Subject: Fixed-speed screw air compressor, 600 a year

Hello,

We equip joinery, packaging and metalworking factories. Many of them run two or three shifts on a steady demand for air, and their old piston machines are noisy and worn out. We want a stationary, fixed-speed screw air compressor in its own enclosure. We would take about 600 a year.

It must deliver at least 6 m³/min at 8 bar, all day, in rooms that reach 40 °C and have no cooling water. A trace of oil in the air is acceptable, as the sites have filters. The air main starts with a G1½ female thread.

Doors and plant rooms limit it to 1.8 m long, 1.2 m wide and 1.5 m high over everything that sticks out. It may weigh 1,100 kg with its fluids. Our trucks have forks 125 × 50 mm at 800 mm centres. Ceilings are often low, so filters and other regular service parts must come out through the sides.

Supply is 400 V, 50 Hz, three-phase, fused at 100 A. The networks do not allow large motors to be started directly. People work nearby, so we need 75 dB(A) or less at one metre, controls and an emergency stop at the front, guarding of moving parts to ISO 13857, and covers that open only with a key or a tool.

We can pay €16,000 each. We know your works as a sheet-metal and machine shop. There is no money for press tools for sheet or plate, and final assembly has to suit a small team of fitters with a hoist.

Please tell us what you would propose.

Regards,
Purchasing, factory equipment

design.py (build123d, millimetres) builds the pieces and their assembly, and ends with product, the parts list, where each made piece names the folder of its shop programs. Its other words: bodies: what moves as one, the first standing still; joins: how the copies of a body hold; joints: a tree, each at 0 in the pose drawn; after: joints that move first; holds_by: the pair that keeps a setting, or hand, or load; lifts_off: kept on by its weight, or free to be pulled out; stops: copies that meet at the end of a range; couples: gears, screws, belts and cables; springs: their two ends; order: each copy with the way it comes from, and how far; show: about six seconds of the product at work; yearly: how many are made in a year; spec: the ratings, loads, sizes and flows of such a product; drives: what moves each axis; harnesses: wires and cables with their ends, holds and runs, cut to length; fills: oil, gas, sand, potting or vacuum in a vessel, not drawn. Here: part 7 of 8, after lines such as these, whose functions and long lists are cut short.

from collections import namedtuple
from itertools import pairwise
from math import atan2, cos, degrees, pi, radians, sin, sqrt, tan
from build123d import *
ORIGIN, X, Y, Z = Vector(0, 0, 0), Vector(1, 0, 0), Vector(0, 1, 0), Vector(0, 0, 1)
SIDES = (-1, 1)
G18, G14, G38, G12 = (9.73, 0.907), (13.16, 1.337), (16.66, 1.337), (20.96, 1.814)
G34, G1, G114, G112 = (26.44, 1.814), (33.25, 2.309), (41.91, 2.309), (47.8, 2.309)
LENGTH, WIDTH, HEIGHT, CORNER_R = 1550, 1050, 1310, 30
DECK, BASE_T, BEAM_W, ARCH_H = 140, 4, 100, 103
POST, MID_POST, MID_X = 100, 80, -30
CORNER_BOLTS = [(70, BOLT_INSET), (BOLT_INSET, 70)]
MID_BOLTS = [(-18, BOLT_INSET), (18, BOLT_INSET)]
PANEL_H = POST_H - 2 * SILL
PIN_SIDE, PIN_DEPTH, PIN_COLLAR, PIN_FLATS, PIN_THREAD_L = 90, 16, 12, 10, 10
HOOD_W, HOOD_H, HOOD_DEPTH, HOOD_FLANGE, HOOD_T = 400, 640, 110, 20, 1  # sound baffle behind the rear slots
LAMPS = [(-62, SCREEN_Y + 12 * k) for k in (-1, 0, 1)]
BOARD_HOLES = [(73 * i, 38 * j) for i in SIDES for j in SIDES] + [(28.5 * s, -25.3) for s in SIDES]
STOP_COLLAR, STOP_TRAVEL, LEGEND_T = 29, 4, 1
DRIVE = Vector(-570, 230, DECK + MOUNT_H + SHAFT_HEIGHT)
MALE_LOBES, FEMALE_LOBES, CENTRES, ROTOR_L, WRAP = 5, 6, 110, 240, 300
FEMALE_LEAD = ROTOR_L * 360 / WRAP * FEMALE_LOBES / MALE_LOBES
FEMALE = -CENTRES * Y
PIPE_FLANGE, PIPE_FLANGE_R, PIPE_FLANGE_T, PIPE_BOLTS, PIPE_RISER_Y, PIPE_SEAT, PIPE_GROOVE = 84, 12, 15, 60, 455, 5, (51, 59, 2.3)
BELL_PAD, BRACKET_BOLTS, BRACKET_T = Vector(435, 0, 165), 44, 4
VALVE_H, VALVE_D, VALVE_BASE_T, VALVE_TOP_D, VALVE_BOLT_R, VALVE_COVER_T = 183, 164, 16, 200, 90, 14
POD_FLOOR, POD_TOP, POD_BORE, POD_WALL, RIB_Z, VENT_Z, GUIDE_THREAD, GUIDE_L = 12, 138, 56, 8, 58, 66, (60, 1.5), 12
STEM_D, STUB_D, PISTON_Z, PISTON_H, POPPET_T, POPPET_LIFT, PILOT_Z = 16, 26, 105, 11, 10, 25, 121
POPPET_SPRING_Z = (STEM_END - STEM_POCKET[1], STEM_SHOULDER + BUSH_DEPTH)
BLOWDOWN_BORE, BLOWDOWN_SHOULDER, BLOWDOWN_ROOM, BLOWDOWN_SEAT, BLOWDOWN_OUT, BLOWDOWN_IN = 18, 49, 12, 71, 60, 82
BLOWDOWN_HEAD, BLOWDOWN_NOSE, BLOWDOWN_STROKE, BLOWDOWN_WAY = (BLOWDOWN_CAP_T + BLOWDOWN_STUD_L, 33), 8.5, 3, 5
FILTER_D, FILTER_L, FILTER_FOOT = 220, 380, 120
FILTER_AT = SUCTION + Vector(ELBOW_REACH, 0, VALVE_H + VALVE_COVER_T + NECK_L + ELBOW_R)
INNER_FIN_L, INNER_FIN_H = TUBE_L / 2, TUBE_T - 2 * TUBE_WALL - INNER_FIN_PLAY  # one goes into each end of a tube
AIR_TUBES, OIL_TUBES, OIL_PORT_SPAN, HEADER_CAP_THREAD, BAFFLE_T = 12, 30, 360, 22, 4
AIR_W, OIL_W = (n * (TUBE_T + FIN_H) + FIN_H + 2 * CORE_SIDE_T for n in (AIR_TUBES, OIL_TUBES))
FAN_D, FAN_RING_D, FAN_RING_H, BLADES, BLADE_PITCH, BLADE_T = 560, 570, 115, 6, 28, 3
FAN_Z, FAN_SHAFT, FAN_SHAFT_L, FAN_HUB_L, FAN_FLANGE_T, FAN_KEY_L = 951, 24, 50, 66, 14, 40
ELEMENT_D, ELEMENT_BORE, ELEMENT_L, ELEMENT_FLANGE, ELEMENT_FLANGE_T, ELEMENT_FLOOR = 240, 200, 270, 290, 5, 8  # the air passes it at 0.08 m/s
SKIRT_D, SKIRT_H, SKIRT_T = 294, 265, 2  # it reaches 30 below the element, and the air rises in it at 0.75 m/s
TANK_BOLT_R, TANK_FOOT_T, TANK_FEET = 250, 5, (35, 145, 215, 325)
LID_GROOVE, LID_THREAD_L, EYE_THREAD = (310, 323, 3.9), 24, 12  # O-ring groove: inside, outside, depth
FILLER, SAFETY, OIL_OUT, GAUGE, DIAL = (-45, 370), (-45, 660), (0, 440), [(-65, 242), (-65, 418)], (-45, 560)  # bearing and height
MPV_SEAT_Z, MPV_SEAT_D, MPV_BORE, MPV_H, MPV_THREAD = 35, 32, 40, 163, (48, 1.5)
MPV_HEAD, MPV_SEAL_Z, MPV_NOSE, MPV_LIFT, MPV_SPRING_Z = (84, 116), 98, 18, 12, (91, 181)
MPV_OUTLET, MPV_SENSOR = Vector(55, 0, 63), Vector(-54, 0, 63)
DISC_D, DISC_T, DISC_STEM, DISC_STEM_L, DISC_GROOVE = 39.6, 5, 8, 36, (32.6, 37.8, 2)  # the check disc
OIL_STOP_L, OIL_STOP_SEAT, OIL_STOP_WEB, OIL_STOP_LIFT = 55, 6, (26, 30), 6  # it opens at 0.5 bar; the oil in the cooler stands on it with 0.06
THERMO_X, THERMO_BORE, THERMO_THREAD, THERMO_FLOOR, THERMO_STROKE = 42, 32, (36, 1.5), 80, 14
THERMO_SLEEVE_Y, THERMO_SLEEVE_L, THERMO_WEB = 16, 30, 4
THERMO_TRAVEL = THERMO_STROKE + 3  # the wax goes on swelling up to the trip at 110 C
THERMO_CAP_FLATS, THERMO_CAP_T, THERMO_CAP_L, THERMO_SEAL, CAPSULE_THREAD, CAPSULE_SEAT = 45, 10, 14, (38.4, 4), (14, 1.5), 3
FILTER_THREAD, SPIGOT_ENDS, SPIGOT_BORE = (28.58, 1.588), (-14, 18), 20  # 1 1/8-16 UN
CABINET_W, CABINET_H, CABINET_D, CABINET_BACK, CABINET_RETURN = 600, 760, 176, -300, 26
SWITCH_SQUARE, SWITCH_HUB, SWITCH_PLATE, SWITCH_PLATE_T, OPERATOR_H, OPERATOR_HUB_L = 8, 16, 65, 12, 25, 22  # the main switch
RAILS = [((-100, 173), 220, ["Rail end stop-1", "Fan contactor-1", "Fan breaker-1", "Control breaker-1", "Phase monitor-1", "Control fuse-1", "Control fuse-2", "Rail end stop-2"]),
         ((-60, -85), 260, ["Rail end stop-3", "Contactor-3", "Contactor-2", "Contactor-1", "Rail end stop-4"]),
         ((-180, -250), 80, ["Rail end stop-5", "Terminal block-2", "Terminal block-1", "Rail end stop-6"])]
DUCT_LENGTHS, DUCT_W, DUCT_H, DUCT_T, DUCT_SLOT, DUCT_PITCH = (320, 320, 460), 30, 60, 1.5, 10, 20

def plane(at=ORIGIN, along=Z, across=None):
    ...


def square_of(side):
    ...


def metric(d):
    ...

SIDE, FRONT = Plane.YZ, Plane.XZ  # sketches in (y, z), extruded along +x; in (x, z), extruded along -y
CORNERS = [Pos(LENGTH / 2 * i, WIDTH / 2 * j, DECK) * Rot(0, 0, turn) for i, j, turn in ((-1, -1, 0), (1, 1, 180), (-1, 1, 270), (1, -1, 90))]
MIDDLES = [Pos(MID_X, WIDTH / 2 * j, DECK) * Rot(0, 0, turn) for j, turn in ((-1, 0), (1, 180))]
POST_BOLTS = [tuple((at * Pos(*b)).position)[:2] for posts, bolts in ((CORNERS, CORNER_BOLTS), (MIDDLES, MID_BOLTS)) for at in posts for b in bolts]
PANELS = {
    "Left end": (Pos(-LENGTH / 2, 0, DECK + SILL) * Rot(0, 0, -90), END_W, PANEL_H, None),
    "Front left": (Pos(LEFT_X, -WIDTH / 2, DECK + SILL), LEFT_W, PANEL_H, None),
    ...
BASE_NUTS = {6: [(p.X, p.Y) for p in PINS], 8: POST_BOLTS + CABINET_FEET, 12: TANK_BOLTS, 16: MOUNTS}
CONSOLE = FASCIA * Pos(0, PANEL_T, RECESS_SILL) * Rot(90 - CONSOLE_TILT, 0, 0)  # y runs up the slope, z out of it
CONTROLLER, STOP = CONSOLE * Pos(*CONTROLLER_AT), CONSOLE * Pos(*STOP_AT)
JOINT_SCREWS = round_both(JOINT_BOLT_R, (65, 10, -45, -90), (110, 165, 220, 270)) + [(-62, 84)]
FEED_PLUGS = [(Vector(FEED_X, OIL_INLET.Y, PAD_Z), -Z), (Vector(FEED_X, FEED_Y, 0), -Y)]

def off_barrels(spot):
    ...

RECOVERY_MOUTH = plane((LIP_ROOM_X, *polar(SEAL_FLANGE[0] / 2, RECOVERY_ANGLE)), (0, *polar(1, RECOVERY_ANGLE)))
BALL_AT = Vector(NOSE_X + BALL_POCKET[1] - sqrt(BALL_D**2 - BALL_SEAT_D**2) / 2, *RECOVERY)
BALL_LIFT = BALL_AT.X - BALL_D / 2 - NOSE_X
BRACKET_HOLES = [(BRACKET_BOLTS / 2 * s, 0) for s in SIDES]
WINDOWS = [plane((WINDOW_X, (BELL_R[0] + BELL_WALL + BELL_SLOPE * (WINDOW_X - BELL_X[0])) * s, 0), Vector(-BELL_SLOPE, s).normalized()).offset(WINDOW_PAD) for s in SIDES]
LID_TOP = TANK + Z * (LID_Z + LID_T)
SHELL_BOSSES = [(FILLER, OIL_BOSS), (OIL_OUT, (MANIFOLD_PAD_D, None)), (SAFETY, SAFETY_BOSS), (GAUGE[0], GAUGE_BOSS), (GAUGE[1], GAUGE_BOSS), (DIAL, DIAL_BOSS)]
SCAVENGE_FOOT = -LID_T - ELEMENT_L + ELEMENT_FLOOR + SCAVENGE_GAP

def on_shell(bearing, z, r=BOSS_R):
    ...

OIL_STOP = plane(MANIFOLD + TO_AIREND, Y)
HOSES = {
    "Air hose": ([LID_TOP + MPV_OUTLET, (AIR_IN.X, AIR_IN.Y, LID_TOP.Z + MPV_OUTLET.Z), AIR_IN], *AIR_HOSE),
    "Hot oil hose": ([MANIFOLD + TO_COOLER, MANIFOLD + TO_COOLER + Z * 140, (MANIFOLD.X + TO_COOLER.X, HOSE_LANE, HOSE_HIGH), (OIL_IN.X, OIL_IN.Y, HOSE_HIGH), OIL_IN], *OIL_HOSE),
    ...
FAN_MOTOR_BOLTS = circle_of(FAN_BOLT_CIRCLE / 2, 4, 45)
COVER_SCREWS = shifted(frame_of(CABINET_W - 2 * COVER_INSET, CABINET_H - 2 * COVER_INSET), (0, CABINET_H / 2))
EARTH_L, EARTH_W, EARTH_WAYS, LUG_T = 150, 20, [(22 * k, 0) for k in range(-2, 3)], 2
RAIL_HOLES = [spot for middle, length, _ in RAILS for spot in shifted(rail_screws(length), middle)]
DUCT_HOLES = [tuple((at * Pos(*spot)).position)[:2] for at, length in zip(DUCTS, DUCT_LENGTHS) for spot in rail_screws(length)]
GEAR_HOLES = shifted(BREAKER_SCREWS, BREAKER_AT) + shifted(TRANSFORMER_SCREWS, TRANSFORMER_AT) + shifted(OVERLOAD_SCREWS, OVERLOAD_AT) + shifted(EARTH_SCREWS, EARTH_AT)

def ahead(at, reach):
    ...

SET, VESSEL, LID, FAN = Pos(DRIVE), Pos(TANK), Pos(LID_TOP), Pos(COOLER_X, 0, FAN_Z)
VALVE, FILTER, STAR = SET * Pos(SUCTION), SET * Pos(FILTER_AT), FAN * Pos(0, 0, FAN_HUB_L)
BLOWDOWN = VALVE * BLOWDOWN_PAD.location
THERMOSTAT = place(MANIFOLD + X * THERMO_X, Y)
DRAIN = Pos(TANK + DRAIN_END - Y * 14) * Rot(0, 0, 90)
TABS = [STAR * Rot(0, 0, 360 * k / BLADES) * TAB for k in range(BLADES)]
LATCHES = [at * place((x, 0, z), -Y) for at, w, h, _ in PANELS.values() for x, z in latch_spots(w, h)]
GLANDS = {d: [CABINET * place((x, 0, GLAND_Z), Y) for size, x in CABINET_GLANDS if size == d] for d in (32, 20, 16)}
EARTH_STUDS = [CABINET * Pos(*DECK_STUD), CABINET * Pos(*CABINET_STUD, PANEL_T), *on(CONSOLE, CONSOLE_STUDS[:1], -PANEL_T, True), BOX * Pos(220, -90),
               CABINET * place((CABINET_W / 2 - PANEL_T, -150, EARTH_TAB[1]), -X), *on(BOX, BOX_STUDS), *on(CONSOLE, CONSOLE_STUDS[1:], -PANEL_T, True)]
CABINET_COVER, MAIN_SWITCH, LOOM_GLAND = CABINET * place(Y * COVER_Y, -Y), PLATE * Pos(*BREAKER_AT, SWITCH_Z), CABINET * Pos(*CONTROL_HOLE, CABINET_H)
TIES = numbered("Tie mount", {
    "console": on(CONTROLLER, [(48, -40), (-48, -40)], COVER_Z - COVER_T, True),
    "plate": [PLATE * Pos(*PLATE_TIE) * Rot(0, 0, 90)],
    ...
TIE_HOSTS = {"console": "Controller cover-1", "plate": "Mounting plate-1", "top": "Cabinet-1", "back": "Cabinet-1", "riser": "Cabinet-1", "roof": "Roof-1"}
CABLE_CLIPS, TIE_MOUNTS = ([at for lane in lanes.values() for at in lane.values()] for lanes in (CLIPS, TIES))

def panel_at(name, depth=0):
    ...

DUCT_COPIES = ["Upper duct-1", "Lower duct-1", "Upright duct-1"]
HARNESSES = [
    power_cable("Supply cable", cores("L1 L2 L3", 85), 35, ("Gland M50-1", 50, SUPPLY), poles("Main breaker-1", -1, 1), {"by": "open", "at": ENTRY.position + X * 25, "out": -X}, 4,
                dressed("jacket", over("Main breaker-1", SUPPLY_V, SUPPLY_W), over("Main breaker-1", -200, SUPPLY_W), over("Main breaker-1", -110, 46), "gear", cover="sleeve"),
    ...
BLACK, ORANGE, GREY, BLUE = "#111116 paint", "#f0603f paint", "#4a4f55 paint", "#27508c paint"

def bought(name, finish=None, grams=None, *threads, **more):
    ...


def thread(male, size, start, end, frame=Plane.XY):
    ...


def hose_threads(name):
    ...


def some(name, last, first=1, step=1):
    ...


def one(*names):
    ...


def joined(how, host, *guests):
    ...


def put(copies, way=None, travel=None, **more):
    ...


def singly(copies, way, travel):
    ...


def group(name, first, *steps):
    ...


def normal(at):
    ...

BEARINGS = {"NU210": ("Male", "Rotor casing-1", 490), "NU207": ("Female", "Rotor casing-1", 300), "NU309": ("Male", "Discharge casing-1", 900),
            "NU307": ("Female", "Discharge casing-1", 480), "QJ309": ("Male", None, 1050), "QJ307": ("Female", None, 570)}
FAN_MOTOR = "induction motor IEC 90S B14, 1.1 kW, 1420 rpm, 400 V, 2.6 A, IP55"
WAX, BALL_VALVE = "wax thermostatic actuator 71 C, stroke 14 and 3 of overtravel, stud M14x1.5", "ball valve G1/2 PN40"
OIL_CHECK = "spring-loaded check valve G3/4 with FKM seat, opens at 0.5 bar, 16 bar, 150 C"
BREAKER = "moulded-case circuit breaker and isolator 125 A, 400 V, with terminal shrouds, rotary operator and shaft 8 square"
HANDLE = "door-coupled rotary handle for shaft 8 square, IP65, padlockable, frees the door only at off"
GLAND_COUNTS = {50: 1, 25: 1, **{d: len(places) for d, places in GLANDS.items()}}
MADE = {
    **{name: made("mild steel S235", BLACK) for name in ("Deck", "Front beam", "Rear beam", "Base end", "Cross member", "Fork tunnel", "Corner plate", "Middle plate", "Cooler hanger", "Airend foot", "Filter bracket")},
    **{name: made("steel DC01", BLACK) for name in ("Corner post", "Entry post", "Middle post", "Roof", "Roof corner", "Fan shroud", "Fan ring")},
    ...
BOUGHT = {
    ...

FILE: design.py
    "Banjo bolt": bought("banjo bolt G1/8 x 38", "zinc steel", None, thread(True, G18, -8, 2)),
    "Intake elbow": bought("rubber elbow hose 100, 90 degrees", "black rubber", 420, material="rubber NBR"),
    "Hose clip": bought("worm-drive hose clip 100-120", "stainless steel", 35),
    "Air filter housing": bought("air filter canister 8 m3/min", "black plastic", 1700, *(thread(False, metric(8), 0, 14, plane((BELL_PAD.X - FILTER_AT.X + x, 0, -FILTER_FOOT))) for x, _ in BRACKET_HOLES)),
    "Air filter element": bought("pleated paper element 162 x 374", "#e6d28a plastic", 900),
    "Air filter cover": bought("air filter cover with clips", "black plastic", 400),
    "Drain valve": bought(BALL_VALVE, "brass", 170, thread(False, G12, 14, 28, SIDE), thread(False, G12, -28, -14, SIDE)),
    "Drain lever": bought(BALL_VALVE, "red paint", 50),
    "Filler plug": bought("screw plug DIN 910 G1 with seal", "zinc steel", None, thread(True, G1, -16, 0)),
    "Bypass plug": bought("screw plug DIN 910 G3/8 with seal", "zinc steel", None, thread(True, G38, -11, 0)),
    "Drain plug": bought("screw plug DIN 910 G1/2 with seal", "zinc steel", None, thread(True, G12, -12, 0)),
    "Pressure gauge": bought("pressure gauge 63, 0-16 bar, back stud G1/4", "stainless steel", 160, thread(True, G14, -12, 0)),
    "Level gauge": bought("oil level gauge 176, 16 bar", "aluminium", 290),
    "Gauge bolt": bought("banjo bolt M12 x 35", "zinc steel", None, thread(True, metric(12), -35, 0)),
    "Safety elbow": bought("street elbow G3/4", "zinc steel", None, thread(True, G34, -15, 0), thread(False, G34, 13, 30, plane(Z * 30, X))),
    "Safety valve": bought("safety valve G3/4, 11 bar", "brass", 330, thread(True, G34, -15, 0)),
    "Separator element": bought("glass-fibre separator element 240 x 270, flange 290, 8 m3/min", "zinc steel", 3600),
    "Eye bolt": bought("eye bolt DIN 580 M12", "zinc steel", 180, thread(True, metric(EYE_THREAD), -20.5, 0)),
    "Oil stop valve": bought(OIL_CHECK, "brass", 330, thread(True, G34, -15, 0), thread(False, G34, OIL_STOP_L - 17, OIL_STOP_L)),
    "Oil stop poppet": bought(OIL_CHECK, "brass", 18),
    "Wax capsule": bought(WAX, "brass", 40, thread(True, CAPSULE_THREAD, 0, THERMO_CAP_L - CAPSULE_SEAT)),
    "Wax pin": bought(WAX, "stainless steel", 5),
    "Oil filter": bought("spin-on oil filter 108 x 260, 10 micron, 1 1/8-16 UN", "white paint", 1200, thread(False, FILTER_THREAD, 3, 20)),
    "Discharge hose": bought("braided corrugated stainless hose DN40, 25 bar, with steel weld ends 48.3", "stainless steel", 1500),
    "Air hose": bought("convoluted PTFE hose DN32, braided and rubber covered, 20 bar, 150 C, swivel studs G1 1/4", "black rubber", 1800, *hose_threads("Air hose"), flexible=True),
    **{name: bought("convoluted PTFE hose DN19, braided and rubber covered, 20 bar, 150 C, swivel studs G3/4", "black rubber", 900, *hose_threads(name), flexible=True) for name in list(HOSES)[1:]},
    "Fan washer": bought("hardened shaft end washer 8.4 x 30 x 5", "zinc steel"),
    "Fan guard": bought("wire basket guard 560 to ISO 13857, closed side, with motor mount", "zinc steel", 3400),
    "Fan motor case": bought(FAN_MOTOR, BLUE, 12800, *(thread(False, metric(8), -15, 0, plane((*spot, 0))) for spot in FAN_MOTOR_BOLTS)),
    "Fan motor shaft": bought(FAN_MOTOR, "steel", 1200, thread(False, metric(8), FAN_SHAFT_L - 19, FAN_SHAFT_L)),
    "DIN rail": bought("DIN rail 35 x 7.5 x 260", "zinc steel"),
    "Control rail": bought("DIN rail 35 x 7.5 x 220", "zinc steel"),
    "Terminal rail": bought("DIN rail 35 x 7.5 x 80", "zinc steel"),
    **{f"{name} duct": bought(f"slotted wiring duct 30 x 60 x {length}", "grey plastic", length / 4) for name, length in zip(("Upper", "Lower", "Upright"), DUCT_LENGTHS)},
    **{name: bought(f"snap-on cover for wiring duct 30, {length} long", "grey plastic", 0.075 * length, flexible=True) for name, length in zip(("Duct cover", "Upright duct cover"), DUCT_LENGTHS[1:])},
    "Contactor": bought("contactor 3-pole 65 A AC-3 with 1 NC, coil 230 V with RC suppressor", "light grey plastic", 1400),
    "Fan contactor": bought("contactor 3-pole 9 A AC-3, coil 230 V with RC suppressor", "light grey plastic", 320),
    "Control breaker": bought("circuit breaker 3-pole D2, 400 V", "white plastic", 330),
    "Fan breaker": bought("motor circuit breaker 2.5-4 A, 400 V, with 1 NO", "light grey plastic", 260),
    "Phase monitor": bought("phase sequence relay 400 V", "light grey plastic", 120),
    "Control fuse": bought("rail fuse terminal with fuse 5 x 20, T1 A", "grey plastic", 20),
    "Terminal block": bought("rail terminal block 4 mm2, three ways and an earth way", "grey plastic", 45),
    "Earth stud": bought("earthing weld stud M6 with collar", "brass", 6, thread(True, metric(6), 3, 16), material="mild steel S235"),
    "Earth tab": bought("earthing weld tab 6.3 x 0.8", "brass", 1.2, material="mild steel S235"),
    "Tie mount": bought("self-adhesive cable tie mount 19 x 19", "black plastic", 1),
    "Cable clip": bought("rubber-lined cable clip DIN 3016, 6 x 9", "zinc steel", 5),
    "Rail end stop": bought("screw end clamp for DIN rail 35", "grey plastic", 12),
    "Main breaker": bought(BREAKER, "dark grey plastic", 1500),
    "Breaker shaft": bought(BREAKER, "zinc steel", 70),
    "Switch plate": bought(HANDLE, "yellow plastic", 45, thread(True, (22, 1), -SWITCH_PLATE_T, 0)),
    "Switch handle": bought(HANDLE, "#e23a44 plastic", 35),
    "Overload relay": bought("thermal overload relay 37-50 A with 1 NC and 1 NO", "dark grey plastic", 510),
    "Control transformer": bought("control transformer 400/230/20 V, 160 VA", "dark grey paint", 2800),
    **{f"Gland M{d}": bought(f"cable gland M{d}x1.5", "black plastic", d, thread(True, (d, 1.5), -10, 0)) for d in GLAND_COUNTS},
    **{f"Gland nut M{d}": bought(f"gland lock nut M{d}x1.5", "black plastic", d / 4, thread(False, (d, 1.5), 0, 5)) for d in GLAND_COUNTS},
    "Cover grommet": bought("oblong rubber grommet for cut-out 22 x 42", "black rubber", 3, material="rubber"),
    "Grommet": bought("rubber grommet for hole 40", "black rubber", 6, material="rubber"),
}

BASE_STRIPS = {"Front beam-1": (-WIDTH, BEAM_W - WIDTH / 2), "Deck-1": (BEAM_W - WIDTH / 2, WIDTH / 2 - BEAM_W), "Rear beam-1": (WIDTH / 2 - BEAM_W, WIDTH)}
NUTS_UNDER = {copy: [f"Weld nut M{d}-{k}" for d, spots in BASE_NUTS.items() for k, (_, y) in enumerate(spots, 1) if low < y < high] for copy, (low, high) in BASE_STRIPS.items()}
LONG_SEALS = iter(some("Long seal", 10))
SEALS = {name: [next(LONG_SEALS), next(LONG_SEALS)] if h == PANEL_H else some("Short seal", 2) for name, (_, _, h, _) in PANELS.items()}
EXTRAS = {name: [] for name in PANELS} | {"Rear left": one("Intake baffle", "Baffle lining")}
DUCT_COVERS, COVER_STRIPS = some("Duct cover", 2) + one("Upright duct cover"), [some(f"{name} cover seal", 2) for name in ("Level", "Upright")]
BOX_WALLS, BOX_SIDES, BOX_STRIPS = one("Console box", "Box sill"), one("Left box side", "Right box side"), [some(f"{name} box seal", 2) for name in ("Level", "Upright")]
LATCH_NUMBERS = {name: (2 * k + 1, 2 * k + 2) for k, name in enumerate(PANELS)}
POSTS = list(zip(some("Corner post", 3) + one("Entry post") + some("Middle post", 2), some("Corner plate", 8, 1, 2) + some("Middle plate", 4, 1, 2), some("Corner plate", 8, 2, 2) + some("Middle plate", 4, 2, 2)))
POST_MOUTHS = [(at * Pos(*mouth)).position - (at * Pos(*bolt)).position for posts, bolts, mouth in ((CORNERS, CORNER_BOLTS, (80, 80)), (MIDDLES, MID_BOLTS, (0, 150))) for at in posts for bolt in bolts]
POST_EXITS = [[Plane(at).x_dir * POST, Plane(at).y_dir * -2 * POST] for at in CORNERS + MIDDLES for _ in SIDES]
FIN_ROWS = [some("Cooler fin", 2 * k + 2, 2 * k + 1) for k in range(AIR_TUBES + OIL_TUBES + 2)]
INNER_FINS = {tube: some("Inner fin", 2 * k, 2 * k - 1) for k, tube in enumerate(some("Cooler tube", AIR_TUBES + OIL_TUBES), 1)}
# Each core: tubes, rows of fins, side plates, left and right header
CORE_COPIES = {
    "air core": (some("Cooler tube", AIR_TUBES), FIN_ROWS[:AIR_TUBES + 1], some("Core side", 2), one("Air inlet header", "Air outlet header")),
    "oil core": (some("Cooler tube", AIR_TUBES + OIL_TUBES, AIR_TUBES + 1), FIN_ROWS[AIR_TUBES + 1:], some("Core side", 4, 3), one("Oil port header", "Oil turn header")),
}
RAIL_GEAR = dict(zip(one("Control rail", "DIN rail", "Terminal rail"), (copies for _, _, copies in RAILS)))
FACE, PANEL_TILT = normal(CONSOLE), 12

product = {
    "name": "Fixed-speed screw air compressor, 45 kW",
    "yearly": 600,
    "pieces": {**{name: {"folder": name.lower().replace(" ", "_"), **words} for name, words in MADE.items()}, **BOUGHT},
    "bodies": {
        "frame": ["Deck-1"],
        "male rotor": one("Male rotor", "NU210 inner", "NU309 inner", "QJ309 inner", "Male shim", "Male lock nut", "Seal sleeve", "Rotor key", "Rotor hub", "Coupling spider",
                          "Motor hub", "Motor key", "Motor shaft") + some("Hub set screw", 2),
        "female rotor": one("Female rotor", "NU207 inner", "NU307 inner", "QJ307 inner", "Female shim", "Female lock nut"),
        "fan": one("Fan motor shaft", "Fan key", "Fan hub", "Fan star", "Fan washer", "Fan shaft bolt") + some("Fan blade", BLADES) + some("Blade rivet", 2 * BLADES) + some("Star bolt", 3),
        "inlet piston": one("Inlet piston", "Piston O-ring"),
        "inlet poppet": one("Poppet", "Poppet bush", "Bleed reed", "Poppet seal"),
        "pressure piston": one("Pressure valve piston", "Pressure valve O-ring"),
        "check disc": one("Check disc", "Check disc seal"),
        "oil stop poppet": one("Oil stop poppet"),
        "main switch": one("Breaker shaft", "Switch handle"),
        "recovery ball": one("Recovery ball"),
        "blowdown piston": one("Blowdown piston", "Blowdown O-ring"),
        "thermostat sleeve": one("Thermostat sleeve", "Wax pin"),
        "drain lever": one("Drain lever"),
        "stop button": one("Stop button"),
        **{f"{name.lower()} panel": one(f"{name} panel", f"{name} lining") + SEALS[name] + EXTRAS[name] + [f"Latch {part}-{k}" for k in pair for part in ("housing", "nut")]
           for name, pair in LATCH_NUMBERS.items()},
        **{f"cam {k}": [f"Latch barrel-{k}", f"Latch cam-{k}", f"Cam screw-{k}"] for pair in LATCH_NUMBERS.values() for k in pair},
    },
    "joins": [
        # Arc welds, and projection-welded nuts
        *joined("weld", "Deck-1", one("Front beam", "Rear beam"), some("Base end", 2), some("Cross member", 2), some("Fork tunnel", 2)),
        *(join for copy, nuts in NUTS_UNDER.items() for join in joined("weld", copy, nuts)),
        *(join for beam in one("Front beam", "Rear beam") for join in joined("weld", beam, some("Base end", 2), some("Cross member", 2), some("Fork tunnel", 2))),
        *(join for post, *plates in POSTS for join in joined("weld", post, plates)),
        *joined("weld", "Roof-1", some("Roof corner", 4), some("Cooler hanger", 2), some("Outlet nut", 2)), ["Fan ring-1", "Fan shroud-1", "weld"],
        *joined("weld", "Fascia-1", "Console-1", some("Fascia spacer", 4)), *joined("weld", "Cabinet-1", some("Cabinet rim", 2), BOX_WALLS, BOX_SIDES),
        *(join for side in BOX_SIDES for join in joined("weld", side, BOX_WALLS)),
        *joined("weld", "Tank shell-1", one("Tank head", "Tank ring", "Oil boss", "Manifold pad", "Safety boss", "Dial boss", "Tank nozzle"), some("Tank foot", 4), some("Gauge boss", 2)),
        ["Swirl skirt-1", "Tank ring-1", "weld"], ["Nozzle flange-1", "Tank nozzle-1", "weld"], ["Dip tube-1", "Manifold pad-1", "weld"], ["Drain pipe-1", "Tank head-1", "weld"],
        *([a, b, "weld"] for a, b in pairwise(["Pipe flange-1", "Discharge pipe-1", "Discharge hose-1", "Pipe flange-2"])),
        ["Intake baffle-1", "Rear left panel-1", "weld"],  # spot welds
        # The cores are vacuum brazed with their headers and the baffle; caps and ports are then TIG welded, and the cooler is aged
        *([fin, wall, "braze"] for tubes, fins, sides, _ in CORE_COPIES.values() for row, *walls in zip(fins, sides[:1] + tubes, tubes + sides[1:]) for fin in row for wall in walls),
        *(join for tube, fins in INNER_FINS.items() for join in joined("braze", tube, fins)),
        *([tube, header, "braze"] for tubes, _, _, headers in CORE_COPIES.values() for tube in tubes for header in headers),
        *joined("weld", "Air inlet header-1", some("Header cap", 2), "Air inlet port-1"),
        *joined("weld", "Oil port header-1", some("Header cap", 3, 2), some("Oil port", 2)),
        *joined("weld", "Air outlet header-1", some("Header cap", 5, 4), "Air outlet port-1"),
        *joined("weld", "Oil turn header-1", some("Header cap", 6, 5)),
        ["Header baffle-1", "Oil port header-1", "braze"],
        *(join for name in PANELS for join in joined("glue", f"{name} panel-1", f"{name} lining-1", SEALS[name])),
        ["Baffle lining-1", "Intake baffle-1", "glue"], ["Roof lining-1", "Roof-1", "glue"], *joined("glue", "Roof plate-1", some("Header seal", 2)),
        *([seal, host, "glue"] for seal, host in zip(some("Core seal", 3), some("Cooler hanger", 2) + ["Core side-2"])),
        *joined("press", "Roof-1", some("Clinch nut", 24)), *joined("press", "Fan shroud-1", some("Clinch nut", 28, 25)),
        *joined("press", "Cooler hanger-1", some("Hanger nut", 3)), *joined("press", "Cooler hanger-2", some("Hanger nut", 6, 4)),
        *joined("press", "Middle post-1", some("Fascia nut", 2)), *joined("press", "Entry post-1", some("Fascia nut", 4, 3)),
        *joined("press", "Controller bezel-1", some("Bezel insert", len(BOARD_HOLES)), some("Light pipe", len(LAMPS))), *joined("press", "Cabinet-1", some("Plate standoff", 4)),
        *([f"Cover standoff-{k}", "Cabinet-1" if abs(x) > CABINET_W / 4 else f"Cabinet rim-{1 + (z > CABINET_H / 2)}", "press"] for k, (x, z) in enumerate(COVER_SCREWS, 1)),
        *joined("glue", "Controller bezel-1", one("Controller overlay", "Screen window")), ["Bezel gasket-1", "Console-1", "glue"], ["Display-1", "Controller board-1", "solder"],

        ["Stop contacts-1", "Stop body-1", "clamp"],  # by the block's own latch
        *([f"{size} inner-1", f"{rotor} rotor-1", "press"] for size, (rotor, _, _) in BEARINGS.items()),
        *([f"{size} outer-1", casing, "press"] for size, (_, casing, _) in BEARINGS.items() if casing),
        ["Poppet seal-1", "Poppet-1", "overmould"], ["Check disc seal-1", "Check disc-1", "overmould"],
        ["Seal sleeve-1", "Male rotor-1", "press"], ["Poppet bush-1", "Poppet-1", "press"],
        *joined("press", "Seal cover-1", some("Lip seal", 2)), *joined("press", "Discharge casing-1", some("Casing dowel", 2)),
        *([f"Blade rivet-{k}", held, "stake"] for k in range(1, 2 * BLADES + 1) for held in ("Fan star-1", f"Fan blade-{(k + 1) // 2}")),
        *joined("clamp", "Intake elbow-1", some("Hose clip", 2)), ["Air filter cover-1", "Air filter housing-1", "snap"],
        ["Air filter element-1", "Air filter housing-1", "press"],  # its soft radial seal is pushed on by hand
        ["Scavenge tube-1", "Scavenge fitting-1", "solder"],  # silver solder
        *joined("crimp", "Scavenge line-1", one("Scavenge fitting", "Scavenge check")),  # cutting rings under nuts that undo for service
        *(join for rail, copies in RAIL_GEAR.items() for join in joined("clamp", rail, copies[0], copies[-1]) + joined("snap", rail, copies)),
        *([cover, duct, "snap"] for cover, duct in zip(DUCT_COVERS, DUCT_COPIES)), *joined("glue", "Cabinet cover-1", *COVER_STRIPS), *joined("glue", "Fascia-1", *BOX_STRIPS),
        *([stud, host, "weld"] for stud, host in zip(some("Earth stud", len(EARTH_STUDS)), one("Deck", "Cabinet", "Console", *["Cabinet"] * 4, "Console"))),
        ["Earth tab-1", "Cabinet cover-1", "weld"], ["Earth tab-2", "Controller cover-1", "weld"],
        *(join for lane, host in TIE_HOSTS.items() for join in joined("glue", host, TIES[lane])),
    ],
    "joints": [
        {"name": "male rotor", "type": "hinge", "on": "frame", "moves": "male rotor", "at": DRIVE, "axis": -X},
        {"name": "female rotor", "type": "hinge", "on": "frame", "moves": "female rotor", "at": DRIVE + FEMALE, "axis": -X},
        {"name": "fan", "type": "hinge", "on": "frame", "moves": "fan", "at": FAN.position, "axis": Z},
        {"name": "inlet valve", "type": "slide", "on": "frame", "moves": "inlet piston", "at": VALVE.position + Z * PISTON_Z, "axis": -Z, "range": [0, POPPET_LIFT], "holds_by": "load"},
        {"name": "inlet check valve", "type": "slide", "on": "inlet piston", "moves": "inlet poppet", "at": VALVE.position + Z * VALVE_H, "axis": Z, "range": [0, POPPET_LIFT],
         "after": {"inlet valve": POPPET_LIFT}, "holds_by": "load"},
        {"name": "oil stop valve", "type": "slide", "on": "frame", "moves": "oil stop poppet", "at": OIL_STOP.offset(OIL_STOP_WEB[0]).origin, "axis": Y, "range": [0, OIL_STOP_LIFT], "holds_by": "load"},
        {"name": "minimum pressure valve", "type": "slide", "on": "frame", "moves": "pressure piston", "at": LID_TOP + Z * MPV_SEAT_Z, "axis": Z, "range": [0, MPV_LIFT], "holds_by": "load"},
        {"name": "check valve", "type": "slide", "on": "pressure piston", "moves": "check disc", "at": LID_TOP + Z * MPV_OUTLET.Z, "axis": -Z, "range": [0, MPV_LIFT],
         "after": {"minimum pressure valve": MPV_LIFT}, "holds_by": "load"},
        {"name": "blowdown valve", "type": "slide", "on": "frame", "moves": "blowdown piston", "at": ahead(BLOWDOWN, BLOWDOWN_HEAD[1]), "axis": X, "range": [0, BLOWDOWN_STROKE], "holds_by": "load"},
        {"name": "recovery valve", "type": "slide", "on": "frame", "moves": "recovery ball", "at": DRIVE + BALL_AT, "axis": -X, "range": [0, BALL_LIFT], "holds_by": "load"},
        {"name": "thermostat", "type": "slide", "on": "frame", "moves": "thermostat sleeve", "at": THERMOSTAT.position, "axis": Y, "range": [0, THERMO_TRAVEL], "holds_by": "load"},
        {"name": "oil drain", "type": "hinge", "on": "frame", "moves": "drain lever", "at": DRAIN.position, "axis": Z, "range": [0, 90], "holds_by": one("Drain valve", "Drain lever")},
        {"name": "emergency stop", "type": "slide", "on": "frame", "moves": "stop button", "at": STOP.position, "axis": -FACE, "range": [0, STOP_TRAVEL], "holds_by": one("Stop body", "Stop button")},
        {"name": "main switch", "type": "hinge", "on": "frame", "moves": "main switch", "at": MAIN_SWITCH.position, "axis": Y, "range": [0, 90], "holds_by": one("Main breaker", "Breaker shaft")},
        # A panel has no hinge: it rocks on its two pins, and is then lifted off them
        *({"name": f"{name.lower()} panel", "type": "hinge", "on": "frame", "moves": f"{name.lower()} panel", "at": panel_at(name, PIN_DEPTH - PIN_COLLAR / 2).position, "axis": Plane(panel_at(name)).x_dir,
           "range": [0, PANEL_TILT], "after": {f"latch {k}": 90 for k in pair}, "lifts_off": True, "holds_by": "hand"} for name, pair in LATCH_NUMBERS.items()),
        *({"name": f"latch {k}", "type": "hinge", "on": f"{name.lower()} panel", "moves": f"cam {k}", "at": LATCHES[k - 1].position, "axis": normal(LATCHES[k - 1]) * -side,
           "range": [0, 90], "holds_by": [f"Latch housing-{k}", f"Latch barrel-{k}"]} for name, pair in LATCH_NUMBERS.items() for k, side in zip(pair, SIDES)),
    ],
    "stops": [
        {"joint": "inlet valve", "at": 0, "between": one("Poppet", "Inlet cover")},
        {"joint": "inlet valve", "at": POPPET_LIFT, "between": one("Inlet piston", "Inlet body")},
        {"joint": "inlet check valve", "at": 0, "between": one("Poppet bush", "Inlet piston")},
        {"joint": "inlet check valve", "at": POPPET_LIFT, "between": one("Poppet", "Inlet cover")},
        *({"joint": "oil stop valve", "at": end, "between": one("Oil stop poppet", "Oil stop valve")} for end in (0, OIL_STOP_LIFT)),
        {"joint": "minimum pressure valve", "at": 0, "between": one("Check disc", "Pressure valve body")},
        {"joint": "minimum pressure valve", "at": MPV_LIFT, "between": one("Pressure valve piston", "Pressure valve cap")},
        {"joint": "check valve", "at": 0, "between": one("Check disc", "Pressure valve piston")},
        {"joint": "check valve", "at": MPV_LIFT, "between": one("Check disc", "Pressure valve body")},
        {"joint": "blowdown valve", "at": 0, "between": one("Blowdown piston", "Blowdown cap")},
        {"joint": "blowdown valve", "at": BLOWDOWN_STROKE, "between": one("Blowdown piston", "Blowdown body")},
        {"joint": "recovery valve", "at": 0, "between": one("Recovery ball", "Seal cover")},
        {"joint": "recovery valve", "at": BALL_LIFT, "between": one("Recovery ball", "Rotor casing")},
        {"joint": "thermostat", "at": 0, "between": one("Wax pin", "Wax capsule")},
        {"joint": "thermostat", "at": THERMO_TRAVEL, "between": one("Thermostat sleeve", "Oil manifold")},
    ],
    "couples": [{"follows": "female rotor", "drive": "male rotor", "ratio": -MALE_LOBES / FEMALE_LOBES, "between": one("Female rotor", "Male rotor")}],
    "springs": [
        *({"copy": copy, "from": ["frame", VALVE.position + Z * POD_FLOOR], "to": ["inlet piston", VALVE.position + Z * PISTON_Z]} for copy in one("Inlet spring", "Inner inlet spring")),
        {"copy": "Poppet spring-1", "from": ["inlet piston", VALVE.position + Z * POPPET_SPRING_Z[0]], "to": ["inlet poppet", VALVE.position + Z * POPPET_SPRING_Z[1]]},
        {"copy": "Pressure valve spring-1", "from": ["pressure piston", LID_TOP + Z * MPV_SPRING_Z[0]], "to": ["frame", LID_TOP + Z * MPV_SPRING_Z[1]]},
        {"copy": "Check spring-1", "from": ["check disc", LID_TOP + Z * (MPV_SEAT_Z + DISC_T)], "to": ["pressure piston", LID_TOP + Z * MPV_HEAD[0]]},
        {"copy": "Blowdown spring-1", "from": ["blowdown piston", ahead(BLOWDOWN, BLOWDOWN_HEAD[1])], "to": ["frame", ahead(BLOWDOWN, BLOWDOWN_SHOULDER)]},
        {"copy": "Thermostat spring-1", "from": ["thermostat sleeve", THERMOSTAT.position + Y * (THERMO_SLEEVE_Y + THERMO_WEB)], "to": ["frame", THERMOSTAT.position + Y * THERMO_FLOOR]},
    ],
    "drives": [
        {"joint": "male rotor", "by": one("Motor case", "Motor shaft"), "rated": 145, "peak": 330, "speed": 2970 * 6, "brake": False},
        {"joint": "fan", "by": one("Fan motor case", "Fan motor shaft"), "rated": 7.4, "peak": 17, "speed": 1420 * 6, "brake": False},
    ],
    # Supplies: 400 V three-phase 50 Hz, 85 A, by a 4x35 mm2 cable through the entry post and the M50 gland to the main breaker, set to 90 A, and the earth bar;
    #   230 V, 0.6 A for the coils, earthed on one side, and 20 V, 0.6 A for the controller, each fused at 1 A, from the control transformer behind the D2 breaker.
    # Main switch: on the cabinet's sealed cover, 605 above the floor, behind the lower front panel; the cover comes off only with a tool and at off.
    # Main motor, 82 A: line, delta and star contactors, the last two interlocked, and the overload relay; two 4x16 mm2 cables through the M32 glands.
    # Fan motor, 2.6 A: fan breaker, fan contactor and terminal block 1; 4x1.5 mm2 through the M20 gland.
    # Load solenoid, 230 V: a relay of the controller and terminal block 2; 3x0.75 mm2 through the M16 gland.
    # Pt100 and 4-20 mA pressure sensor: screened 0.34 mm2 cables through the two M16 glands of the console box, straight to the controller.
    # Earth: leads from the bar to base and cabinet, and on to the cabinet's cover, the fascia and the controller's cover; posts and roof through their serrated bolts.
    #   The minus of the 24 V circuit (PELV) and the sensors' screens each have a lead to a stud on the cabinet; all wires of the loom are insulated for 230 V.
    # Emergency stop and overload relay: one contact of each opens the coils' supply, the other works an input; fan breaker and phase monitor: inputs. Each coil has a suppressor.
    "harnesses": HARNESSES,
    "fills": [{"in": "Tank shell-1", "of": "mineral oil", "litres": 30}],
    "order": [
        # Base
        put("Deck-1"), put(NUTS_UNDER["Deck-1"], -Z, 30), put(some("Cross member", 2) + some("Fork tunnel", 2), -Z, 60),
        *(group(name.lower(), f"{name}-1", put(NUTS_UNDER[f"{name}-1"], -Z, 30)) for name in ("Front beam", "Rear beam")), put("@front beam", -Y, 150), put("@rear beam", Y, 150),
        put("Base end-1", -X, 60), put("Base end-2", X, 60), put("Earth stud-1", Z, 30), put(some("Panel pin", 12), Z, 30),
        *(put(some(name, len(CABLE_CLIPS) - 1), Z, 30) for name in ("Cable clip", "Clip bolt")), put(some("Rubber mount", 5), Z, 60),
        # Airend
        group("rotors", "Male rotor-1", put("Female rotor-1", X, 520, lead=FEMALE_LEAD, at=DRIVE + FEMALE)),
        group("seal cover", "Seal cover-1", put("Lip seal-2", -X, 60), put("Lantern ring-1", -X, 60), put("Lip seal-1", -X, 60), put("Seal cover O-ring-1", -X, 30),
              put("Recovery plug-1", RECOVERY_MOUTH.z_dir, 20), *singly(one("Recovery ball", "Recovery O-ring"), -X, 30)),
        group("airend", "Discharge casing-1", put(some("Casing dowel", 2), X, 30), put("@rotors", X, 150), put(one("Male shim", "Female shim"), -X, 100),
              *(put(one(f"{size} outer", f"{size} inner"), -X, 100) for size in ("NU309", "NU307", "QJ309", "QJ307")),
              put(one("Male lock nut", "Female lock nut"), -X, 60), put(one("Male wave spring", "Female wave spring"), -X, 60), put("End cover-1", -X, 60), put(some("End cover screw", 6), -X, 50),
              group("rotor casing", "Rotor casing-1", put(some("Feed O-ring", 2), -X, 20)),
              put("@rotor casing", X, 420), *(put(screw, path=[X * 42, SIDE.from_local_coords(off_barrels(spot) * 60)]) for screw, spot in zip(some("Casing screw", 9), JOINT_SCREWS)),
              *(put(one(f"{size} outer", f"{size} inner"), X, 160) for size in ("NU210", "NU207")),
              put("Seal sleeve-1", X, 130), put("@seal cover", X, 140), put(some("Seal cover screw", 6), X, 50),
              group("bearing plug", "Bearing plug-1", put("Plug O-ring-1", X, 20)), put("@bearing plug", X, 140),
              put("Gallery plug-1", X, 30), *(put(plug, out, 30) for plug, (_, out) in zip(some("Feed plug", 2), FEED_PLUGS)),
              put("Temperature sensor-1", -X, 70), put("Scavenge check-1", -Y, 40), put("Banjo bolt-1", -Y, 50),
              put("Rotor key-1", Z, 60), put("Rotor hub-1", X, 90), put("Hub set screw-1", Z, 50), put("Coupling spider-1", X, 50),
              put("Bell housing-1", X, 170), *singly(some("Bell screw", 4), -X, 45), put("Airend foot-1", -Z, 30), put(some("Foot bolt", 2), -Z, 30),
              put(some("Eye bolt", 4, 3), Z, 40)),
        group("drive set", one("Motor case", "Motor shaft"), put("Motor key-1", Z, 30), put("Motor hub-1", -X, 90), put("Hub set screw-2", Z, 50),
              put("@airend", -X, 170), *singly(some("Motor washer", 8), X, 20), *singly(some("Motor bolt", 8), X, 47),
              *(put(copies, window.z_dir, 50) for k, window in enumerate(WINDOWS, 1) for copies in (f"Coupling guard-{k}", some("Coupling guard bolt", 2 * k, 2 * k - 1)))),
        put("@drive set", Z, 100), *singly(some("Mount washer", 5), Z, 46), *singly(some("Mount nut", 5), Z, 45),
        # Intake
        group("inlet piston", "Inlet piston-1", put("Piston O-ring-1", -Z, 50)),
        group("inlet cover", "Inlet cover-1", put("Inlet cover O-ring-1", -Z, 20)),
        group("sealed poppet", "Poppet-1", put("Poppet seal-1", Z, 20)),
        group("poppet", "Poppet bush-1", put("Bleed reed-1", Z, 60), put("@sealed poppet", Z, 60)),
        group("stem guide", "Stem guide-1", put("Stem O-ring-1", -Z, 20)),
        group("blowdown piston", "Blowdown piston-1", put("Blowdown O-ring-1", X, 50)),
        group("blowdown valve", "Blowdown body-1", put("Blowdown spring-1", -X, 60), put("@blowdown piston", -X, 70), put("Blowdown cap-1", -X, 30)),
        group("inlet valve", "Inlet body-1", *singly(one("Inlet spring", "Inner inlet spring"), Z, 175), put("@inlet piston", Z, 150), put("@stem guide", Z, 100), put("Poppet spring-1", Z, 50),
              put("@poppet", Z, 60), put("@inlet cover", Z, 60), put(some("Inlet cover screw", 6), Z, 50),
              put("Load solenoid-1", -X, 80), put(some("Solenoid screw", 2), -X, 50), put("@blowdown valve", X, 30), put("Silencer-1", Y, 30),
              put(["Pilot fitting-2", "Blowdown fitting-2"], -Y, 90), *(put(f"{name}-{len(CABLE_CLIPS)}", -X, 90) for name in ("Cable clip", "Clip bolt"))),
        put("Suction O-ring-1", Z, 20), put("@inlet valve", Z, 60), *singly(some("Inlet washer", 4), Z, 20), *singly(some("Inlet bolt", 4), Z, 35), put("Filter bracket-1", Z, 30), put(some("Bracket bolt", 2), Z, 30),
        group("elbow", "Intake elbow-1", put("Hose clip-1", -Z, 40), put("Hose clip-2", X, 40)), put("@elbow", Z, 50),
        put("Air filter housing-1", X, 60), put(some("Bracket bolt", 4, 3), -Z, 30), put("Air filter element-1", X, 320), put("Air filter cover-1", X, 89),
        # Separator tank
        group("tank top", "Tank ring-1", put("Swirl skirt-1", -Z, 30)),
        group("tank bottom", "Tank head-1", put("Drain pipe-1", -Z, 30)),
        group("pressure piston", "Pressure valve piston-1", put("Pressure valve O-ring-1", Z, 30)),
        group("check disc", "Check disc-1", put("Check disc seal-1", -Z, 20)),
        group("pressure valve", "Pressure valve body-1", put("@check disc", Z, 140), put("Check spring-1", Z, 140), put("@pressure piston", Z, 140),
              put("Pressure valve spring-1", Z, 110), put("Pressure valve cap-1", Z, 40)),
        group("thermostat cap", "Thermostat cap-1", put("Thermostat O-ring-1", Y, 30), put(one("Wax capsule", "Wax pin"), Y, 30)),
        group("manifold", "Oil manifold-1", put("Thermostat spring-1", -Y, 130), put("Thermostat sleeve-1", -Y, 100), put("@thermostat cap", -Y, 70),
              put("Bypass plug-1", X, 30), put("Filter spigot-1", -Z, 30), put(one("Oil stop valve", "Oil stop poppet"), Y, 30)),
        group("scavenge tube", "Scavenge fitting-1", put("Scavenge tube-1", -Z, 20)),
        group("tank", "Tank shell-1", put("@tank top", Z, SKIRT_H + 20),
              *(put(boss, on_shell(*spot).z_dir, 50) for boss, (spot, _) in zip(one("Oil boss", "Manifold pad", "Safety boss") + some("Gauge boss", 2) + one("Dial boss"), SHELL_BOSSES)),
              put("Tank nozzle-1", Y, 190), put("Nozzle flange-1", Y, 30), put("Dip tube-1", path=[-X * 20, -Z * 320]), put("@tank bottom", -Z, 100),
              *(put(foot, on_shell(a, 0).z_dir, 40) for foot, a in zip(some("Tank foot", 4), TANK_FEET)),
              put(one("Drain valve", "Drain lever"), -Y, 60), put("Filler plug-1", on_shell(*FILLER).z_dir, 40),
              put("Drain plug-1", -Y, 30), put("Pressure gauge-1", on_shell(*DIAL).z_dir, 30), *(put(copies, on_shell(*GAUGE[0]).z_dir, 50) for copies in ("Level gauge-1", some("Gauge bolt", 2))),
              put("Safety elbow-1", on_shell(*SAFETY).z_dir, 40), put("Safety valve-1", Z, 40),
              put("Manifold O-ring-1", X, 20), put("@manifold", X, 40), put(some("Manifold screw", 2), X, 170), put("Oil filter-1", -Z, 30),
              put("Element O-ring-1", Z, 20), put("Separator element-1", Z, ELEMENT_L + 20), put("Lid O-ring-1", Z, 20), put("Tank lid-1", Z, 30), put(some("Lid washer", 8), Z, 20), put(some("Lid bolt", 8), Z, 60),
              put(some("Eye bolt", 2), Z, 40), put(one("Pilot fitting", "Blowdown fitting"), Z, 30), put("@scavenge tube", Z, 10 - SCAVENGE_FOOT),
              put("Valve flange O-ring-1", Z, 20), put("@pressure valve", Z, 40), put(some("Pressure valve screw", 4), Z, 210), put("Pressure sensor-1", -X, 30)),
        put("@tank", Z, 900), *singly(some("Tank washer", 4), Z, 20), *singly(some("Tank bolt", 4), Z, 40), put("Scavenge line-1", Z, 30),
        group("discharge pipe", "Discharge pipe-1", put("Discharge hose-1", Z, 30), put(some("Pipe flange", 2), -Y, 30), put(some("Pipe O-ring", 2), -Y, 20)),
        put("@discharge pipe", Y, 60), *(put(screw, path=[Y * 62, X * x * 2]) for screw, (x, _) in zip(some("Pipe screw", 8), square_of(PIPE_BOLTS) * 2)),
        put("Injection hose-1", in_place="threaded"),
        # Electrical cabinet
        group("switchgear", "Mounting plate-1", put(list(RAIL_GEAR), -Y, 30), put(some("Switchgear screw", len(RAIL_HOLES)), -Y, 30),
              *singly([copy for copies in RAIL_GEAR.values() for copy in copies] + DUCT_COPIES, -Y, 130),
              put(one("Main breaker", "Breaker shaft"), -Y, 130), put(one("Overload relay", "Control transformer", "Earth bar") + [*TIES["plate"]], -Y, 130),
              put(some("Switchgear screw", len(RAIL_HOLES + DUCT_HOLES + GEAR_HOLES), len(RAIL_HOLES) + 1), -Y, 130), put(some("Earth bolt", len(EARTH_WAYS)), -Y, 130)),
        group("cabinet", "Cabinet-1", put(some("Cabinet rim", 2), -Y, 20), put(some("Plate standoff", 4) + [*TIES["back"], *TIES["riser"]], Y, 30), put("Earth stud-2", path=[Z * 40, -Y * 100]),
              *(put(copy, path=[Y * 10, Vector(-x, 0, CABINET_H / 2 - z) * 0.15, -Y * 40]) for copy, (x, z) in zip(some("Cover standoff", len(COVER_SCREWS)), COVER_SCREWS)),
              *(put(copy, path=[-X * 40, -Y * 100]) for copy in ("Earth stud-5", "Earth nut-5")),
              put([f"Earth stud-{k}" for k in (4, 6, 7)], Z, 20), put(BOX_WALLS, Z, 20), *(put(side, X * s, 50) for side, s in zip(BOX_SIDES, SIDES)),
              put(["Gland M25-1", *TIES["top"], *(f"Earth nut-{k}" for k in (4, 6, 7))], path=[Z * 45, -Y * 200]), put("Gland nut M25-1", path=[-Z * 40, -Y * 180]),
              put(some("Gland M16", 3, 2), -X, 30), put(some("Gland nut M16", 3, 2), path=[X * 15, Z * 20, -Y * 160]),
              put("Gland M50-1", X, 30), put("Gland nut M50-1", path=[-X * 40, -Y * 100]),
              put([gland for d in GLANDS for gland in some(f"Gland M{d}", GLAND_COUNTS[d])], Y, 30),
              put([nut for d in GLANDS for nut in some(f"Gland nut M{d}", GLAND_COUNTS[d])], -Y, 200), put("@switchgear", -Y, 200), put(some("Plate bolt", 4), -Y, 200)),
        put("@cabinet", Z, 60), *(put(copy, path=[Z * 50, -Y * 200]) for copy in some("Cabinet bolt", 4) + some("Earth nut", 2)),
        # Posts, cooler, fan and roof
        *(group(f"post {k}", post, put(foot, -Z, 20), put(head, Z, 20)) for k, (post, foot, head) in enumerate(POSTS, 1)),
        *(put(f"@post {k}", Z, 60) for k in range(1, len(POSTS) + 1)), put(some("Fascia nut", 4), Y, 20),
        *(put(bolt, path=[Z * 30, way]) for bolt, way in zip(some("Post bolt", 12), POST_MOUTHS)),
        put("Grommet-1", X, 20),
        group("port header", "Oil port header-1", put("Header baffle-1", Y, OIL_W)),
        *(group(name, sides[0], *(put(layer, Y, 20) for pair in zip(fins, tubes + sides[1:]) for layer in pair),
                *(put([INNER_FINS[tube][end] for tube in tubes], X * s, INNER_FIN_L + 10) for end, s in enumerate(SIDES)), put(left, -X, 30), put(headers[1], X, 30))
          for (name, (tubes, fins, sides, headers)), left in zip(CORE_COPIES.items(), ("Air inlet header-1", "@port header"))),
        group("cooler", "@oil core", put(some("Header cap", 6, 3, 3), Y, 30), put(some("Header cap", 6, 2, 3), -Y, 30), put("@air core", -Y, 30), put(some("Header cap", 6, 1, 3), -Y, 30),
              put(one("Air inlet port") + some("Oil port", 2), -Z, 30), put("Air outlet port-1", X, 30)),
        group("impeller", "Fan star-1", *(step for k, tab in enumerate(TABS, 1) for step in (put(f"Fan blade-{k}", normal(tab), 20), put(some("Blade rivet", 2 * k, 2 * k - 1), normal(tab), 20))),
              put("Fan hub-1", -Z, 60), put(some("Star bolt", 3), Z, 60)),
        group("fan", "Fan guard-1", put(one("Fan motor case", "Fan motor shaft"), -Z, 70), put(some("Fan motor bolt", 4), Z, 40), put("Fan key-1", Y, 15),
              put("@impeller", Z, 150), *singly(one("Fan washer", "Fan shaft bolt"), Z, 60)),
        group("shroud", "Fan shroud-1", put("Fan ring-1", -Z, 30), put(some("Clinch nut", 28, 25), Z, 130), put("@fan", -Z, 150), put(some("Guard bolt", 4), -Z, 30)),
        *(group(f"hanger {k}", f"Cooler hanger-{k}", put(some("Hanger nut", 3 * k, 3 * k - 2), Z, 20)) for k in (1, 2)),
        group("roof", "Roof-1", *(put(corner, -Plane(at).x_dir - Plane(at).y_dir, 40) for corner, at in zip(some("Roof corner", 4), CORNERS)),
              *(put(nut, path=[Z * 10, Vector(spot) * -0.2, -Z * 60]) for nut, spot in zip(some("Clinch nut", 12), POST_BOLTS)),
              put(some("Clinch nut", 24, 13), -Z, 100), put(some("Outlet nut", 2), path=[-X * 40, -Z * 60]), *singly(["@hanger 1", "@hanger 2"], -Z, 120), put("Roof lining-1", -Z, 120),
              put(some("Core seal", 2), Z, 150), put("@cooler", Z, 150), put("Core seal-3", Z, 50), put(some("Cooler bolt", 4), -Z, 30), put("Outlet pipe-1", X, 140),
              put("Outlet plate-1", X, 80), put(some("Outlet washer", 2), X, 80), put(some("Outlet bolt", 2), X, 90),
              put("@shroud", -Z, 40), put(some("Shroud bolt", 6), -Z, 30), put([*TIES["roof"]], -Z, 120)),
        put("@roof", Z, 600), *(put(bolt, path=[-Z * 40, way, *out]) for bolt, way, out in zip(some("Post bolt", 24, 13), POST_MOUTHS, POST_EXITS)),
        *(put(hose, in_place="threaded") for hose in one("Air hose", "Hot oil hose", "Cool oil hose")),
        group("roof plate", "Roof plate-1", put(some("Header seal", 2), -Z, 30)),
        put("@roof plate", Z, 30), put(some("Roof plate washer", 12), Z, 20), put(some("Roof plate bolt", 12), Z, 30),
        # Fascia and panels
        group("board", "Controller board-1", put("Display-1", FACE, 20), put("Keypad-1", FACE, 20)),
        group("controller", "Controller bezel-1", put(some("Bezel insert", len(BOARD_HOLES)), -FACE, 20), put(some("Light pipe", len(LAMPS)), FACE, 20), *singly(one("Screen window", "Controller overlay"), FACE, 10),
              put("@board", -FACE, 30), put(some("Board pillar", len(BOARD_HOLES)), -FACE, 20)),
        group("controller cover", "Controller cover-1", put(["Earth tab-2", "Cover grommet-1"], -FACE, 20)),
        group("fascia", "Fascia-1", put("Console-1", Y, 60), put(some("Fascia spacer", 4), Y, 40), put(["Earth stud-3", "Earth stud-8"], -FACE, 60), *(put(strips, Y, 40) for strips in BOX_STRIPS),
              put("Bezel gasket-1", FACE, 80), put("@controller", FACE, 120), put("@controller cover", -FACE, 50),
              put(some("Controller screw", len(BOARD_HOLES)), -FACE, 20), put("Stop legend-1", FACE, 80), put(one("Stop body", "Stop button"), FACE, 100), put("Stop nut-1", -FACE, 40),
              put(["Stop contacts-1", "Earth nut-3", "Earth nut-8", *TIES["console"]], -FACE, 40)),
        put("@fascia", -Y, 150), put(some("Fascia screw", 4), -Y, 50), put(DUCT_COVERS, -Y, 160),
        group("cabinet cover", "Cabinet cover-1", put("Earth tab-1", Y, 20), *(put(strips, Y, 20) for strips in COVER_STRIPS), put(one("Switch plate", "Switch handle"), -Y, 30), put("Switch nut-1", Y, 30)),
        put("@cabinet cover", path=[-Y * 22, Z * 11, -Y * 80]), put(some("Cabinet cover screw", len(COVER_SCREWS)), -Y, 80),
        *(step for name, pair in LATCH_NUMBERS.items() for frame in [Plane(panel_at(name, PIN_DEPTH - PIN_COLLAR / 2))] for step in (
            group(name.lower(), f"{name} panel-1", *(put(copy, way, HOOD_H) for copy, way in zip(EXTRAS[name], (frame.y_dir, Z))),
                  put(f"{name} lining-1", frame.y_dir, HOOD_DEPTH + 10), put(SEALS[name], frame.y_dir, 20),
                  *(put([f"Latch housing-{k}", f"Latch barrel-{k}"], -frame.y_dir, 50) for k in pair),
                  *(put([f"{part}-{k}" for k in pair], frame.y_dir, 50) for part in ("Latch nut", "Latch cam", "Cam screw"))),
            put(f"@{name.lower()}", turn={"at": frame.origin, "axis": frame.x_dir, "angle": PANEL_TILT}, path=[Z * 20 - frame.y_dir * 4, frame.y_dir * -80]))),
    ],
    "show": [
        {"move": {f"latch {k}": 90 for k in range(1, 7)}, "seconds": 0.5},
        {"move": {f"{name.lower()} panel": PANEL_TILT for name in list(PANELS)[:3]}, "seconds": 0.8},
        {"move": {"main switch": 90}, "seconds": 0.3},
        {"move": {f"{name.lower()} panel": 0 for name in list(PANELS)[:3]}, "seconds": 0.6},
        {"move": {f"latch {k}": 0 for k in range(1, 7)}, "seconds": 0.4},
        {"move": {"male rotor": 432, "fan": 210, "recovery valve": BALL_LIFT, "oil stop valve": OIL_STOP_LIFT}, "seconds": 0.8},
        {"move": {"male rotor": 1296, "fan": 620, "blowdown valve": BLOWDOWN_STROKE, "inlet valve": POPPET_LIFT}, "seconds": 0.8, "steady": True},
        {"move": {"male rotor": 3024, "fan": 1440, "minimum pressure valve": MPV_LIFT, "thermostat": THERMO_STROKE}, "seconds": 1.6, "steady": True},
        {"move": {"male rotor": 3456, "fan": 1650, "blowdown valve": 0, "inlet valve": 0, "check valve": MPV_LIFT}, "seconds": 0.4, "steady": True},
        {"move": {"emergency stop": STOP_TRAVEL, "minimum pressure valve": 0, "check valve": 0, "recovery valve": 0, "oil stop valve": 0}, "seconds": 0.5},
    ],
